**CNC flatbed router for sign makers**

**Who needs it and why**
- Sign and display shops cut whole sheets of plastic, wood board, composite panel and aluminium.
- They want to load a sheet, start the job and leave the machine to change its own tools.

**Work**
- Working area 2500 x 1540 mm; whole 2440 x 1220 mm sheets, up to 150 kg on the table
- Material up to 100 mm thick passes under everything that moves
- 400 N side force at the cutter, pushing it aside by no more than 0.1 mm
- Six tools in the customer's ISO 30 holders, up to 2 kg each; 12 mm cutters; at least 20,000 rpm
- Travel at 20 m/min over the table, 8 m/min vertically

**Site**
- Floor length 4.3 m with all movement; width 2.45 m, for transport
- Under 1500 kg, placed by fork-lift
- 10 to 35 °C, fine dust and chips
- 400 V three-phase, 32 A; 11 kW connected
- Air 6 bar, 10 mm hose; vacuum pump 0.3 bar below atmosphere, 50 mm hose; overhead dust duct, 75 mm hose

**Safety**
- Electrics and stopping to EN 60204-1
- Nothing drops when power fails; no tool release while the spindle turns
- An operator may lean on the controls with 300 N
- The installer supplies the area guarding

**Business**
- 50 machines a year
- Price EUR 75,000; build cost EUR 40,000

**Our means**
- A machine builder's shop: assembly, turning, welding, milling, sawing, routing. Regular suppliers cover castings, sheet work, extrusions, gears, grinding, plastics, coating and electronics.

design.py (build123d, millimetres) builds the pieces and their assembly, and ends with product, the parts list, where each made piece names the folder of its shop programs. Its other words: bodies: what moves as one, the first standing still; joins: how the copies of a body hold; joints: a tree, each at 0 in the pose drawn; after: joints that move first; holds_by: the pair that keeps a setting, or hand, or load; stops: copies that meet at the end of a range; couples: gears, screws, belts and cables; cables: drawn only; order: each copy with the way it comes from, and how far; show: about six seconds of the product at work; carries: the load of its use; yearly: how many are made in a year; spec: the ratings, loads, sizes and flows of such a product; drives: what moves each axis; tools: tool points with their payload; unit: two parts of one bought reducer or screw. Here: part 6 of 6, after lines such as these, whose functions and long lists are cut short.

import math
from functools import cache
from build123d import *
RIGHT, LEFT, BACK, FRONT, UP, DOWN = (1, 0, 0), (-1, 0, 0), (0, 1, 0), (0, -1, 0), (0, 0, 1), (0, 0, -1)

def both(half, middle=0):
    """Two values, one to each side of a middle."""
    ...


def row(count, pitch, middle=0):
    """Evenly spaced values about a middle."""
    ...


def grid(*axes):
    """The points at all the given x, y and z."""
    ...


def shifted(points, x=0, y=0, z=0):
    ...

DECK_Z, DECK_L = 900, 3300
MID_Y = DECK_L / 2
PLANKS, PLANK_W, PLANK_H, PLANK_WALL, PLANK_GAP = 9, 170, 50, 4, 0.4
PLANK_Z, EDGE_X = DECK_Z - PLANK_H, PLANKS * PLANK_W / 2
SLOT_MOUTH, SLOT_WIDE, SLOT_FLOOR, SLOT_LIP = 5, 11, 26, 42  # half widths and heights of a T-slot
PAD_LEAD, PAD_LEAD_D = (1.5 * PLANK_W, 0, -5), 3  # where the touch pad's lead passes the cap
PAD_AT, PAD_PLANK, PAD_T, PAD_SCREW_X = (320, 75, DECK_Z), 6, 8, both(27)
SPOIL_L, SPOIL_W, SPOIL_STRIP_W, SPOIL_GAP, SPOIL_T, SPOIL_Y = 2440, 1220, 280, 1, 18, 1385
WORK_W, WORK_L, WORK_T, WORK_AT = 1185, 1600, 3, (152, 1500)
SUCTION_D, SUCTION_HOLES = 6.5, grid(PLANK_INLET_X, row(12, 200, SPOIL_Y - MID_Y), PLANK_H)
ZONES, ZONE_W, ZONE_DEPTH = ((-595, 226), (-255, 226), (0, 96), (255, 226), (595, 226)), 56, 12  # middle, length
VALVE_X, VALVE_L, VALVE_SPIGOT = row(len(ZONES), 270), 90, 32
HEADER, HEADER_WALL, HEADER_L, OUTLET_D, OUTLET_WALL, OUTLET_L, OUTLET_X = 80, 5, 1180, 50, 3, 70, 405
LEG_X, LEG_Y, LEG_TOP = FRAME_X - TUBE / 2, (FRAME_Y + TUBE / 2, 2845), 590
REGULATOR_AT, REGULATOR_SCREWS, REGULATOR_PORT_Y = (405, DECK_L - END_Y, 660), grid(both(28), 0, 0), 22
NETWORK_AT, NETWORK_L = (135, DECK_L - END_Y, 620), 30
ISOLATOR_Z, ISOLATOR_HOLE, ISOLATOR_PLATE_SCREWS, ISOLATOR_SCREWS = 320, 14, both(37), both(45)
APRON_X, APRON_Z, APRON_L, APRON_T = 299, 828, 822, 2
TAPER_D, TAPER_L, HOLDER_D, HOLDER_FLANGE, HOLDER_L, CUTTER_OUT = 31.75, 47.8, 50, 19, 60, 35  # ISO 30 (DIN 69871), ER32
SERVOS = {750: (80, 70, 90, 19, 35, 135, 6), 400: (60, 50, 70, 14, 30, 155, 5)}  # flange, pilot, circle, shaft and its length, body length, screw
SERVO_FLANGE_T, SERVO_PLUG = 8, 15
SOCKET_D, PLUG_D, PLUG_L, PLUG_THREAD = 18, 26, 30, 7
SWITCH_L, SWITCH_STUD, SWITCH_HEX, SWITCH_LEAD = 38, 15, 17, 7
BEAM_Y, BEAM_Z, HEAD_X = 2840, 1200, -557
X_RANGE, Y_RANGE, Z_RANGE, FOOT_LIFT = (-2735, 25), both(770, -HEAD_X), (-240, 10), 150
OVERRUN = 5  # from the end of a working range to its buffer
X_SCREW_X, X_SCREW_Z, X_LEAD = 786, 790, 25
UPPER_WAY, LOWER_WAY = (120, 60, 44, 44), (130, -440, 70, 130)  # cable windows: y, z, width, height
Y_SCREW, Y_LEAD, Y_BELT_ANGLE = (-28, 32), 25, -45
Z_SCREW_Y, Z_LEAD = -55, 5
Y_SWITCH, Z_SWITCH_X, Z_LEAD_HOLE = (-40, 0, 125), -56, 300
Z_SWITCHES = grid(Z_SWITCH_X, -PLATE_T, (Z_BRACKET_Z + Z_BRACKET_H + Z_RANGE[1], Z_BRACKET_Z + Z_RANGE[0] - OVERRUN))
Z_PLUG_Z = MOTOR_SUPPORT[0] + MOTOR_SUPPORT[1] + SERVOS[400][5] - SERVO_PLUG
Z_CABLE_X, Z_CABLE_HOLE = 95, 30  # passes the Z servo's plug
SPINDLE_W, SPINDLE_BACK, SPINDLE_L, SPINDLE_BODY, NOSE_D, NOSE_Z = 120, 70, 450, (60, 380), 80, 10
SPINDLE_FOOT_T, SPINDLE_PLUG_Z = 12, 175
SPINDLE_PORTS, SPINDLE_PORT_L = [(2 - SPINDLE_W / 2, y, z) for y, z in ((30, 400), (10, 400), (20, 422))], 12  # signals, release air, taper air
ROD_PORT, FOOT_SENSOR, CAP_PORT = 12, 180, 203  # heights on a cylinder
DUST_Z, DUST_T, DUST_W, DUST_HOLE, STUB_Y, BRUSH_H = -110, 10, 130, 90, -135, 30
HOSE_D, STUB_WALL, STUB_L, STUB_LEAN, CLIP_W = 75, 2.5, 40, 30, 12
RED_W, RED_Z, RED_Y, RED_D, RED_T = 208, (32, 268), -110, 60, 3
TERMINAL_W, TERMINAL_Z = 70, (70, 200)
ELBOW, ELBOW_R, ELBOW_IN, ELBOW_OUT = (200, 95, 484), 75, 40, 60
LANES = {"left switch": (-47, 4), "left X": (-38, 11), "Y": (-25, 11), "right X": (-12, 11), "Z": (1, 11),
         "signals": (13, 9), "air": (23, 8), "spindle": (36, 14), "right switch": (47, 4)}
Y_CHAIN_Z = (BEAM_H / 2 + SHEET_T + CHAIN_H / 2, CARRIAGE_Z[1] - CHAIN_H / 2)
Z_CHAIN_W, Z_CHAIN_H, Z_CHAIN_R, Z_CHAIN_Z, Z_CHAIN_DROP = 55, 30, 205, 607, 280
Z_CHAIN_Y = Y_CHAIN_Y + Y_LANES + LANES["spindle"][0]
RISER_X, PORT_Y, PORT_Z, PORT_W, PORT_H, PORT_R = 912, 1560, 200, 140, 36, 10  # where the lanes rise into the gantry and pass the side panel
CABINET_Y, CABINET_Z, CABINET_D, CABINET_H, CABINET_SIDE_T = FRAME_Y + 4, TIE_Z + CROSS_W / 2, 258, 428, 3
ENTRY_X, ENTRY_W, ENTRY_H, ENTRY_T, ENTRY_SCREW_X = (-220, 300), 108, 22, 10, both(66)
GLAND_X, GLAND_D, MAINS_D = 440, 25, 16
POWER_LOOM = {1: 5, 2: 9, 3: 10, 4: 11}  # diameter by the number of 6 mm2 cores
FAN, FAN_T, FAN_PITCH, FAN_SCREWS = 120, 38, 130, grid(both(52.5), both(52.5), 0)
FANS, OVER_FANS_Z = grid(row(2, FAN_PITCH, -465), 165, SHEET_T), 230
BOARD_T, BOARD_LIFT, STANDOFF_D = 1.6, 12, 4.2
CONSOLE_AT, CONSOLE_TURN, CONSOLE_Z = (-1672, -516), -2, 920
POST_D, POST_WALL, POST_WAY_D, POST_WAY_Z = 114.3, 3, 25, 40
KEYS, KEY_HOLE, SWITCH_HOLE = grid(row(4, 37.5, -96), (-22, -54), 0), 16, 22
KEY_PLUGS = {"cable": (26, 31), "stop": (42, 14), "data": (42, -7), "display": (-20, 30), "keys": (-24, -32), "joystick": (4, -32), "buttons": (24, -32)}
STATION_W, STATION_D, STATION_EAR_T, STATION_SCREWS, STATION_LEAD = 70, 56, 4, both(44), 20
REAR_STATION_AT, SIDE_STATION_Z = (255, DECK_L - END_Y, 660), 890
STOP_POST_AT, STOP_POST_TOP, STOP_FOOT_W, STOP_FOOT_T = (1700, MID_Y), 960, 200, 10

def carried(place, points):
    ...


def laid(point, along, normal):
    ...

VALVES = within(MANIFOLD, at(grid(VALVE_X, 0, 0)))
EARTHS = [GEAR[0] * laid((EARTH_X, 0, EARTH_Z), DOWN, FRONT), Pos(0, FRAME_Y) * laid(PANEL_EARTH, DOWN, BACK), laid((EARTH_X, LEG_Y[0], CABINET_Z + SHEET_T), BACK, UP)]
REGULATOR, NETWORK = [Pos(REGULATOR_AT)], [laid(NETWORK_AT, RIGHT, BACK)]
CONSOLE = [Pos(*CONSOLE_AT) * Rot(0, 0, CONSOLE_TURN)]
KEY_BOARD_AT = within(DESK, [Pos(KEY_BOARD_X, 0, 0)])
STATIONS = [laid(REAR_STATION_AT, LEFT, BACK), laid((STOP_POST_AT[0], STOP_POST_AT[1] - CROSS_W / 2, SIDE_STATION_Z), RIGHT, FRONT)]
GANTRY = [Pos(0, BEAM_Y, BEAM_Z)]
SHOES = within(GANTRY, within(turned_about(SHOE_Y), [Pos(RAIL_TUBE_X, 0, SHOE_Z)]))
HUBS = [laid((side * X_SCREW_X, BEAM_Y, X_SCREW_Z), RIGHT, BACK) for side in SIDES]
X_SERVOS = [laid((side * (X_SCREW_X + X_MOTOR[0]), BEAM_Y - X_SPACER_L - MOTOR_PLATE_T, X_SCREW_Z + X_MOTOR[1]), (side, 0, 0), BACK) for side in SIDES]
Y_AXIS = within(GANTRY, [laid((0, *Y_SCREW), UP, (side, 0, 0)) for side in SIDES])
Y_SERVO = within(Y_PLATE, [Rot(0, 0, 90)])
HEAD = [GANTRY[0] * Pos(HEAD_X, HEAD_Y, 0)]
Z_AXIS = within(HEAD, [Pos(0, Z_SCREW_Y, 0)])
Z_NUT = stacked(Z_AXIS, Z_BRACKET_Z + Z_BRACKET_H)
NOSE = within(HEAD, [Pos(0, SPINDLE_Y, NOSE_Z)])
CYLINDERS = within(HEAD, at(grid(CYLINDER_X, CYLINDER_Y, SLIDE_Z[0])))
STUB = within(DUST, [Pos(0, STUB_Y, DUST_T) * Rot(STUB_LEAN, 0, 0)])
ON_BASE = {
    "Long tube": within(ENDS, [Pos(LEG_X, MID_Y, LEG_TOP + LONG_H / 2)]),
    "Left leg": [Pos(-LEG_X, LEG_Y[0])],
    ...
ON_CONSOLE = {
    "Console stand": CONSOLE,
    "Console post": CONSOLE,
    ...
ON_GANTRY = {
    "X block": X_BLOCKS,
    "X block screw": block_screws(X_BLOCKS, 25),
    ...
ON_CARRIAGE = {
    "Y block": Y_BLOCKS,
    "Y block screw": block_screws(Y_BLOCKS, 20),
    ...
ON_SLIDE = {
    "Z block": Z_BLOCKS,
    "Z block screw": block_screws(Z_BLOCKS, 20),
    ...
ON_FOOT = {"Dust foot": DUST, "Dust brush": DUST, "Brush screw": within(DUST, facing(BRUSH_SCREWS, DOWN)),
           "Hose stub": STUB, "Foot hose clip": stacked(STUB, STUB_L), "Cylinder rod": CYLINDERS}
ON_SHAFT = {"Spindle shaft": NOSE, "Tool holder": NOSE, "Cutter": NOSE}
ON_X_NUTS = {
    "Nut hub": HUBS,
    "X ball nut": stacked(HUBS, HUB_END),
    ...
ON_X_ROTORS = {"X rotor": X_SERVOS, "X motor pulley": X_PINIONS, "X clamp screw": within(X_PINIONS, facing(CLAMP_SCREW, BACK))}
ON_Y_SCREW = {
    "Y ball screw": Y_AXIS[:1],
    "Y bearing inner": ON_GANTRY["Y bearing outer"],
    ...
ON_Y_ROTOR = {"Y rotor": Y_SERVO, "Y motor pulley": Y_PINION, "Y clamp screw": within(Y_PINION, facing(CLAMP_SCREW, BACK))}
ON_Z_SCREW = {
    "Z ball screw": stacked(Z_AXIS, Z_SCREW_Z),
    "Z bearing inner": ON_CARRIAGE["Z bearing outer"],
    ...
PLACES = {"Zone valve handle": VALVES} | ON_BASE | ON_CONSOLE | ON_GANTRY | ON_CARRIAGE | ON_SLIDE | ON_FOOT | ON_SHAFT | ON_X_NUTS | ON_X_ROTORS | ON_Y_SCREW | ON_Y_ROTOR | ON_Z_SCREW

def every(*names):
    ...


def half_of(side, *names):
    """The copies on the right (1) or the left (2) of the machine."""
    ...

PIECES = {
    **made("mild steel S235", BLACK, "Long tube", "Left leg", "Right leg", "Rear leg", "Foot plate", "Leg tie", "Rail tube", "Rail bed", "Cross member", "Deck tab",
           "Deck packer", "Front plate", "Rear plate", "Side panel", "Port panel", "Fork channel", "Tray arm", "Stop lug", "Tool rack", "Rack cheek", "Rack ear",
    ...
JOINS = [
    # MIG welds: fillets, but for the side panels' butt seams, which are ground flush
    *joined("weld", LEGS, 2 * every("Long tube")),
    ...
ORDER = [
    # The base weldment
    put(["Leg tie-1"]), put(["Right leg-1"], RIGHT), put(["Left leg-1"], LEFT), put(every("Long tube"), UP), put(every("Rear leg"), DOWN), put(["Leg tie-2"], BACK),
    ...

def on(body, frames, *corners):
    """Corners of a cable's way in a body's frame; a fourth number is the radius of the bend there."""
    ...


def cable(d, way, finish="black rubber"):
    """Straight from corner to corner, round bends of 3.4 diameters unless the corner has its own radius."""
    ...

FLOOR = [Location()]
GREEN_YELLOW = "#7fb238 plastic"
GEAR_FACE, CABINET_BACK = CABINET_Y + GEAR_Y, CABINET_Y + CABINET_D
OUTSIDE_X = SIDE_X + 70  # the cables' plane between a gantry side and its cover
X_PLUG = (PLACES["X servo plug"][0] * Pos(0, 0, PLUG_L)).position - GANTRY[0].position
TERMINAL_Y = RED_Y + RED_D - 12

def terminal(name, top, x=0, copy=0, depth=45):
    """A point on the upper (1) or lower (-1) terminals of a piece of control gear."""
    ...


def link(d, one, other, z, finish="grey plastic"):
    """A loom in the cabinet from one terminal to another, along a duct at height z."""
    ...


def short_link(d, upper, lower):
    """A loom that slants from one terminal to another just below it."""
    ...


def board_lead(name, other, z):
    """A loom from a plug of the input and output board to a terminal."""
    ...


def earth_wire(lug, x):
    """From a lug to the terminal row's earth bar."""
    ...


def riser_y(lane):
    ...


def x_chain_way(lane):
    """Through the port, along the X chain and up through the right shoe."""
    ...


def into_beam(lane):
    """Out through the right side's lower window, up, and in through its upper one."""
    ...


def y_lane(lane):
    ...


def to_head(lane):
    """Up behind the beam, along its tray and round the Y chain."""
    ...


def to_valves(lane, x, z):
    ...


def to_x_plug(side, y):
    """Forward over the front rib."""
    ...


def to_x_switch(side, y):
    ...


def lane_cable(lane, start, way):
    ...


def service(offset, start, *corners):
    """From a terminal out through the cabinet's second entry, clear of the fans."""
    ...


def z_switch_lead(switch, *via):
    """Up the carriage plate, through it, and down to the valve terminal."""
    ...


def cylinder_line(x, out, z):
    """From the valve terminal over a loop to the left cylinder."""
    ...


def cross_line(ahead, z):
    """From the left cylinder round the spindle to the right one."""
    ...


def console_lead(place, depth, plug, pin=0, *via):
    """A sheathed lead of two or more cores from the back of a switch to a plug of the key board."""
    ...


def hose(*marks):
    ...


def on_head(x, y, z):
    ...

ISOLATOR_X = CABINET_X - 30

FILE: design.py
CABLES = [
    # Mains and the cabinet's looms
    cable(MAINS_D, on("base", FLOOR, *grid(ISOLATOR_X, LEG_Y[0], (ISOLATOR_Z - 36, PORT_Z)), *grid(GLAND_X, (LEG_Y[0], CABINET_BACK + 90), PORT_Z),
                      *grid(GLAND_X, (CABINET_BACK + 250, DECK_L), MAINS_D / 2))),
    *[earth_wire(lug, x) for lug, x in zip(EARTHS, (76, 69, 62))],
    link(POWER_LOOM[1], (ISOLATOR_X - 20, LEG_Y[0], ISOLATOR_Z - 36), terminal("Terminal row", -1, 76, depth=30), 250, GREEN_YELLOW),
    link(POWER_LOOM[4], (ISOLATOR_X, LEG_Y[0], ISOLATOR_Z + 36), terminal("Circuit breaker", 1), 555),
    short_link(POWER_LOOM[4], terminal("Circuit breaker", -1, -25), terminal("Line filter", 1, 35)),
    short_link(POWER_LOOM[3], terminal("Contactor", -1, -10, 1), terminal("Line filter", 1, -25)),
    link(POWER_LOOM[3], terminal("Contactor", 1, 5, 1), terminal("Contactor", 1, -5), 550),
    link(POWER_LOOM[3], terminal("Contactor", -1), terminal("Terminal row", 1, 45), 375),
    link(POWER_LOOM[2], terminal("Line filter", -1, depth=16), terminal("Terminal row", -1, 52, depth=16), 226),
    link(POWER_LOOM[4], terminal("Terminal row", -1, -70), terminal("Spindle inverter", -1, 50), 232),
    link(4, terminal("Terminal row", -1, -66, depth=18), terminal("Spindle inverter", -1, 25, depth=18), 250),
    *[link(6, terminal("Terminal row", -1, -60), terminal("Servo drive", -1, 15, k), 222) for k in range(4)],
    link(5, terminal("Spindle inverter", -1, -50, depth=16), terminal("Braking resistor", -1), 250),
    link(5, terminal("Power supply", -1, -15), terminal("Terminal row", 1, -50), 375),
    link(5, terminal("Power supply", -1, 15, depth=30), terminal("Terminal row", 1, -20, depth=30), 365),
    link(4, terminal("Terminal row", -1, -76, depth=30), terminal("Motion controller", -1, 30, depth=30), 260),
    link(4, terminal("Safety relay", 1, depth=30), terminal("Motion controller", 1, -30, depth=30), 555),
    link(4, terminal("Safety relay", -1), terminal("Terminal row", 1, 20), 385),
    *[link(4, terminal("Safety relay", 1, depth=70), terminal("Contactor", 1, 15, k, 70), 535 + 8 * k) for k in range(2)],
    # Quick stop and torque off, the Z brake's feed, and the standstill interlock
    link(5, terminal("Safety relay", 1, depth=98), terminal("Spindle inverter", 1, 40, depth=98), 555),
    link(5, terminal("Spindle inverter", 1, -40, depth=98), terminal("Servo drive", 1, 20, 3, 98), 562),
    *[link(5, terminal("Servo drive", 1, 20, k, 98), terminal("Servo drive", 1, -20, k + 1, 98), 562) for k in range(3)],
    link(4, terminal("Safety relay", 1, depth=84), terminal("Servo drive", 1, 0, 3, 84), 562),
    link(4, terminal("Standstill monitor", -1, depth=80), terminal("Spindle inverter", -1, 10, depth=80), 250),
    link(4, terminal("Standstill monitor", -1, depth=38), terminal("Terminal row", -1, -56, depth=38), 248),
    board_lead("interlock", terminal("Standstill monitor", 1, depth=70), 388),
    # Control
    link(5, terminal("Motion controller", 1, 30), terminal("Servo drive", 1, -20), 562),
    *[link(5, terminal("Servo drive", 1, 20, k), terminal("Servo drive", 1, -20, k + 1), 562) for k in range(3)],
    link(5, terminal("Servo drive", 1, 20, 3), terminal("Spindle inverter", 1, -40), 562),
    board_lead("controller", terminal("Motion controller", 1, depth=70), 572),
    board_lead("inputs", terminal("Terminal row", 1, -72), 358),
    board_lead("outputs", terminal("Terminal row", 1, -62), 367),
    board_lead("supply", terminal("Power supply", 1), 550),
    *[link(3, hub, terminal("Terminal row", -1, -50, depth=24), 240) for hub in shifted(FANS, 0, CABINET_Y, CABINET_Z + FAN_T)],
    # Motors, switches and air
    lane_cable("left X", terminal("Servo drive", -1, depth=110), into_beam("left X") + on("gantry", GANTRY, (-OUTSIDE_X, riser_y("left X"), UPPER_WAY[1])) + to_x_plug(-1, riser_y("left X"))),
    lane_cable("Y", terminal("Servo drive", -1, copy=1, depth=110), into_beam("Y")
               + on("gantry", GANTRY, (Y_SERVO[0].position.X - SERVOS[750][5] + SERVO_PLUG, riser_y("Y"), UPPER_WAY[1]))
               + on("gantry", PLACES["Y servo plug"], *grid(0, 0, (PLUG_L + 20, PLUG_L)))),
    lane_cable("right X", terminal("Servo drive", -1, copy=2, depth=110), x_chain_way("right X") + on("gantry", GANTRY, (RISER_X, riser_y("right X"), X_PLUG.Z)) + to_x_plug(1, riser_y("right X"))),
    lane_cable("Z", terminal("Servo drive", -1, -20, 3, 110), to_head("Z") + on("carriage", HEAD, (Z_CABLE_X, y_lane("Z"), Y_CHAIN_Z[1]), (Z_CABLE_X, Z_SCREW_Y, Z_PLUG_Z, 3 * LANES["Z"][1]))
               + on("carriage", PLACES["Z servo plug"], (0, 0, PLUG_L))),
    lane_cable("spindle", terminal("Spindle inverter", -1, depth=120), to_head("spindle")
               + on("carriage", HEAD, (0, Z_CHAIN_Y, Y_CHAIN_Z[1]), (0, Z_CHAIN_Y, Z_CHAIN_Z + Z_CHAIN_R, Z_CHAIN_R), (0, Z_CHAIN_Y - 2 * Z_CHAIN_R, Z_CHAIN_Z + Z_CHAIN_R, Z_CHAIN_R))
               + on("slide", HEAD, (0, Z_CHAIN_Y - 2 * Z_CHAIN_R, NOSE_Z + SPINDLE_PLUG_Z))),
    lane_cable("signals", terminal("Terminal row", -1, -42), to_valves("signals", -170, 380)),

    lane_cable("right switch", terminal("Terminal row", -1, -34, depth=32), x_chain_way("right switch") + to_x_switch(1, riser_y("right switch"))),
    lane_cable("left switch", terminal("Terminal row", -1, -28, depth=24), into_beam("left switch")
               + on("gantry", GANTRY, *grid(-OUTSIDE_X, riser_y("left switch"), (UPPER_WAY[1], -415)), (-RISER_X, riser_y("left switch"), -415)) + to_x_switch(-1, riser_y("left switch"))),
    cable(LANES["air"][1], on("base", REGULATOR, *grid((20, 75), REGULATOR_PORT_Y, 0))
          + on("base", FLOOR, *grid(REGULATOR_AT[0] + 75, (REGULATOR_AT[1] + REGULATOR_PORT_Y, PORT_Y - LANES["air"][0]), PORT_Z)) + to_valves("air", -183, 365), "black plastic"),
    cable(4, service(20, terminal("Terminal row", -1, 40), (REGULATOR_AT[0] + 55, REGULATOR_AT[1] + REGULATOR_PORT_Y, PORT_Z + 30))
          + on("base", REGULATOR, *grid((55, 20), REGULATOR_PORT_Y, -14))),
    cable(10, on("base", REGULATOR, *grid((-20, -75), REGULATOR_PORT_Y, 0), *grid(-75, (REGULATOR_PORT_Y, 150), 5 - REGULATOR_AT[2])), "black plastic"),
    cable(5, service(-42, terminal("Motion controller", -1, 15, depth=60), (NETWORK_AT[0], LEG_Y[1], PORT_Z + 30)) + on("base", NETWORK, *grid(0, 0, (-200, -NETWORK_L)))),
    cable(PAD_LEAD_D, service(10, terminal("Terminal row", -1, 30), (ENTRY_X[1] + 10, CABINET_BACK + 90, 700), *grid(PAD_LEAD[0], 50, (700, PLANK_Z + PAD_LEAD[2])))
          + on("base", [Pos(PAD_LEAD[0], 0, PLANK_Z)], *grid(0, -12, (PAD_LEAD[2], SLOT_FLOOR + 2)), (0, 25, SLOT_FLOOR + 2), *grid(0, (50, PAD_AT[1]), PLANK_H + 4))
          + on("base", [Pos(PAD_AT)], (-35, 0, 4))),
    # The stop stations' leads; the second crosses the floor to its post
    cable(4, service(15, terminal("Terminal row", -1, 35), (REAR_STATION_AT[0], REAR_STATION_AT[1] + STATION_LEAD, PORT_Z + 30))
          + on("base", STATIONS, (0, -STATION_W / 2, STATION_LEAD))),
    cable(4, service(30, terminal("Terminal row", -1, 50), (560, 700, 2), (STOP_POST_AT[0], STOP_POST_AT[1] - 200, 2, 60))
          + on("base", STATIONS[1:], *grid(0, (40 - SIDE_STATION_Z, -STATION_W / 2), STATION_LEAD))),
    # On the head
    cable(4, on("carriage", HEAD, (Y_SWITCH[0] - SWITCH_HEX / 2, SWITCH_LEAD, Y_SWITCH[2]), (-156, SWITCH_LEAD, Y_SWITCH[2]), (-156, RED_Y + RED_D, Y_SWITCH[2]))),
    z_switch_lead(Z_SWITCHES[0]),
    z_switch_lead(Z_SWITCHES[1], (Z_SWITCH_X, 150), (Z_SWITCH_X - 16, 180), (Z_SWITCH_X - 16, 240), (Z_SWITCH_X, 270)),
    *[cable(d, on("carriage", HEAD, (x, y, TERMINAL_Z[1]), (x, y, 290), (x - 60, y, top, 45)) + on("slide", NOSE, (-140, *port[1:]), *shifted([port], -SPINDLE_PORT_L)))
      for (d, x, y, top), port in zip(((8, -195, TERMINAL_Y, 500), (8, -205, TERMINAL_Y - 10, 530), (6, -190, TERMINAL_Y - 10, 570)), SPINDLE_PORTS)],
    cylinder_line(-172, 48, ROD_PORT), cylinder_line(-165, 40, FOOT_SENSOR), cylinder_line(-158, 32, CAP_PORT), cross_line(105, ROD_PORT), cross_line(148, CAP_PORT),
    hose(("foot", (STUB[0] * Pos(0, 0, STUB_L)).position, STUB[0].z_axis.direction), ("carriage", on_head(50, -430, 220), (0.25, 0, 1)),
         ("carriage", on_head(170, -170, 490), (0.25, 1, 0.1)), ("carriage", on_head(*ELBOW), BACK)),
    hose(("carriage", on_head(ELBOW[0], ELBOW[1] + ELBOW_IN + ELBOW_R, ELBOW[2] + ELBOW_R + ELBOW_OUT), UP), ("carriage", on_head(275, 320, 790), (0.6, 0.8, 0)),
         ("gantry", (-75, 3250, 1400), (0.2, 0.15, -1)), ("gantry", (50, 3560, 980), (0.4, 1, 0)), ("base", (189, 3860, 1390), UP), ("base", (223, 3790, 2240), UP)),
    # The console's cable and its data lead, and its own looms
    cable(12, service(-8, terminal("Terminal row", -1, 12), (100, CABINET_BACK + 90, 130), (-150, 45, 6, 150), (-300, -95, 6, 250), (-810, -130, 6, 300), (-1400, 70, 6, 300))
          + on("base", CONSOLE, (0, 460, 6, 130), (0, 350, 6), (0, 250, POST_WAY_Z), (0, 0, POST_WAY_Z), (0, 0, CONSOLE_Z + 58))
          + on("base", KEY_BOARD_AT, *grid(*KEY_PLUGS["cable"], (58, BOARD_LIFT + BOARD_T)))),
    cable(5, service(-30, terminal("Motion controller", -1, depth=75), (-400, 330, 3), (-800, 300, 3, 120), (-1395, 85, 3, 400))
          + on("base", CONSOLE, (-12, 468, 3, 130), (-12, 350, 3), (-8, 250, POST_WAY_Z), (-8, 15, POST_WAY_Z), (-8, 15, CONSOLE_Z + 40))
          + on("base", KEY_BOARD_AT, *grid(*KEY_PLUGS["data"], (40, BOARD_LIFT + BOARD_T)))),
    *[console_lead(place, 28, "keys", pin) for place, pin in zip(PLACES["Key button"], row(len(KEYS), 2.5))],
    console_lead(PLACES["Display"][0], BOARD_LIFT + BOARD_T, "display"),
    console_lead(PLACES["Joystick"][0], 45, "joystick"),
    console_lead(PLACES["Start button"][0], 42, "buttons", -2.5),
    console_lead(PLACES["Hold button"][0], 42, "buttons"),
    console_lead(PLACES["Key switch"][0], 24, "buttons", 2.5, (150, -30, 30)),
    console_lead(PLACES["Emergency stop button"][0], 48, "stop"),
]


# ---- Motion

def slide(name, on, moves, point, axis, span, overrun=OVERRUN):
    """An axis can overrun its working range as far as the buffers."""
    return {"name": name, "type": "slide", "on": on, "moves": moves, "at": point, "axis": axis, "range": (span[0] - overrun, span[1] + overrun)}


def hinge(name, on, place):
    return {"name": name, "type": "hinge", "on": on, "moves": name, "at": place.position, "axis": place.z_axis.direction}


def cut_at(x, y, z, foot, turns):
    """The joints' values that bring the spindle over a point of the deck."""
    return {"X": y - NOSE[0].position.Y, "Y": x - HEAD_X, "Z": z, "foot lift": foot, "spindle": 360 * turns}


HANDS = ((1, "right"), (2, "left"))
ZONE_NAMES = [f"zone {k + 1}" for k in range(len(ZONES))]
TOOL_TIP = (NOSE[0] * Pos(0, 0, -HOLDER_L - CUTTER_OUT)).position
CUTTING = DECK_Z + SPOIL_T + WORK_T + 0.2 - TOOL_TIP.Z
FOOT_ON_WORK = NOSE_Z - HOLDER_L - CUTTER_OUT - DUST_Z + BRUSH_H

product = {
    "name": "Flatbed CNC router, three-axis moving gantry, with tool changer and console",
    "yearly": 50,
    "pieces": PIECES,
    # The console stands by itself and is counted to the base; each chain's loop rolls, and is counted to the body that pulls it
    "bodies": {
        "base": every(*ON_BASE, *ON_CONSOLE), "gantry": every(*ON_GANTRY), "carriage": every(*ON_CARRIAGE), "slide": every(*ON_SLIDE),
        "foot": every(*ON_FOOT), "spindle": every(*ON_SHAFT),
        **{f"{hand} nut": half_of(n, *ON_X_NUTS) for n, hand in HANDS},
        **{f"{hand} rotor": half_of(n, *ON_X_ROTORS) for n, hand in HANDS},
        "Y screw": every(*ON_Y_SCREW), "Y rotor": every(*ON_Y_ROTOR), "Z screw": every(*ON_Z_SCREW),
        **{zone: [handle] for zone, handle in zip(ZONE_NAMES, every("Zone valve handle"))},
    },
    "joins": JOINS,
    "joints": [
        slide("X", "base", "gantry", SHOES[0].position, BACK, X_RANGE),
        slide("Y", "gantry", "carriage", HEAD[0].position, RIGHT, Y_RANGE),
        # The lowest part of the Z stroke is for changing tools, beyond the deck's front end and with the foot lifted.
        slide("Z", "carriage", "slide", Z_NUT[0].position, UP, Z_RANGE) | {"after": {"foot lift": FOOT_LIFT, "Y": APRON_X - HEAD_X, "X": X_RANGE[0]}},
        slide("foot lift", "slide", "foot", CYLINDERS[0].position, UP, (0, FOOT_LIFT), 0),
        hinge("spindle", "slide", NOSE[0]),
        *[hinge(f"{hand} nut", "gantry", HUBS[n - 1]) for n, hand in HANDS],
        *[hinge(f"{hand} rotor", "gantry", X_SERVOS[n - 1]) for n, hand in HANDS],
        hinge("Y screw", "gantry", Y_AXIS[0]), hinge("Y rotor", "gantry", Y_SERVO[0]), hinge("Z screw", "carriage", Z_AXIS[0]),
        *[hinge(zone, "base", valve * laid((0, 0, -VALVE_L / 2), RIGHT, BACK)) | {"range": (0, 90), "holds_by": [f"Zone valve-{k}", f"Zone valve handle-{k}"]}
          for k, (zone, valve) in enumerate(zip(ZONE_NAMES, VALVES), 1)],
    ],
    "stops": [{"joint": joint, "at": end + past, "between": pair} for joint, span, pairs in (
        ("X", X_RANGE, (["Right nut housing-1", "X buffer-1"], ["Right nut housing-1", "X buffer-2"])),
        ("Y", Y_RANGE, (["Carriage plate-1", "Y buffer-2"], ["Carriage plate-1", "Y buffer-1"])),
        ("Z", Z_RANGE, (["Z nut bracket-1", "Z buffer-1"], ["Z nut bracket-1", "Z buffer-2"]))) for end, past, pair in zip(span, both(OVERRUN), pairs)],
    "couples": [
        *[{"follows": f"{hand} nut", "drive": "X", "ratio": 360 / X_LEAD, "between": [f"X ball nut-{n}", f"X ball screw-{n}"], "unit": True} for n, hand in HANDS],
        *[{"follows": f"{hand} rotor", "drive": f"{hand} nut", "between": [f"X motor pulley-{n}", f"X nut pulley-{n}"], "belt": f"X belt-{n}"} for n, hand in HANDS],
        {"follows": "Y screw", "drive": "Y", "ratio": -360 / Y_LEAD, "between": ["Y ball screw-1", "Y ball nut-1"], "unit": True},
        {"follows": "Y rotor", "drive": "Y screw", "between": ["Y motor pulley-1", "Y screw pulley-1"], "belt": "Y belt-1"},
        {"follows": "Z screw", "drive": "Z", "ratio": -360 / Z_LEAD, "between": ["Z ball screw-1", "Z ball nut-1"], "unit": True},
    ],
    # Thrust = torque x belt ratio x 2 pi / lead x 0.9; the peak is three times that.
    # X has a motor on each side, rated together; the foot has two cylinders of 240 N each. One of each pair is named
    "drives": [
        {"joint": "X", "by": ["X servo-1", "X rotor-1"], "rated": 3200, "peak": 9600, "speed": 416},
        {"joint": "Y", "by": ["Y servo-1", "Y rotor-1"], "rated": 1600, "peak": 4800, "speed": 416},
        {"joint": "Z", "by": ["Z servo-1", "Z rotor-1"], "rated": 1400, "peak": 4200, "speed": 167, "brake": True},
        {"joint": "spindle", "by": ["Spindle-1", "Spindle shaft-1"], "rated": 6, "peak": 7, "speed": 144000},
        {"joint": "foot lift", "by": ["Cylinder-1", "Cylinder rod-1"], "rated": 240, "peak": 240, "speed": 300},
    ],
    "tools": [{"on": "Cutter-1", "at": TOOL_TIP, "payload_kg": 2}],
    "cables": CABLES,
    "order": ORDER,
    "show": [
        {"move": cut_at(-300, 2150, 0, FOOT_ON_WORK, 2), "seconds": 1},
        {"move": cut_at(-300, 2150, CUTTING, FOOT_ON_WORK, 5), "seconds": 0.8},
        {"move": cut_at(-300, 850, CUTTING, FOOT_ON_WORK, 11), "seconds": 1.6},
        {"move": cut_at(600, 850, CUTTING, FOOT_ON_WORK, 15), "seconds": 1.2},
        {"move": cut_at(-300, 2150, CUTTING, FOOT_ON_WORK, 21), "seconds": 1.6},
        {"move": cut_at(-300, 2150, 0, 0, 23), "seconds": 0.8},
    ],
    "carries": [{"on": ["Spoilboard-1"], "newtons": 1500}],
    "spec": {"grams": 1200000, "volts": 400, "watts": 11000, "loads": [{"on": "Tool holder-1", "newtons": 400, "way": RIGHT}],
             # Hold-down: from a suction hole through plank, manifold, zone valve and header to the pump's hose.
             # The 0.3 bar are below the atmosphere's.
             "flows": [{"of": "air", "bar": 0.3, "in": shifted(SUCTION_HOLES, y=MID_Y, z=PLANK_Z - PLANK_WALL / 2)[-1],
                        "out": carried(PLACES["Vacuum outlet"][0], grid(0, 0, OUTLET_L - 5))[0], "open": {"zone 3": 0}, "shut": {"zone 3": 90}, "bore": 4}]},
}
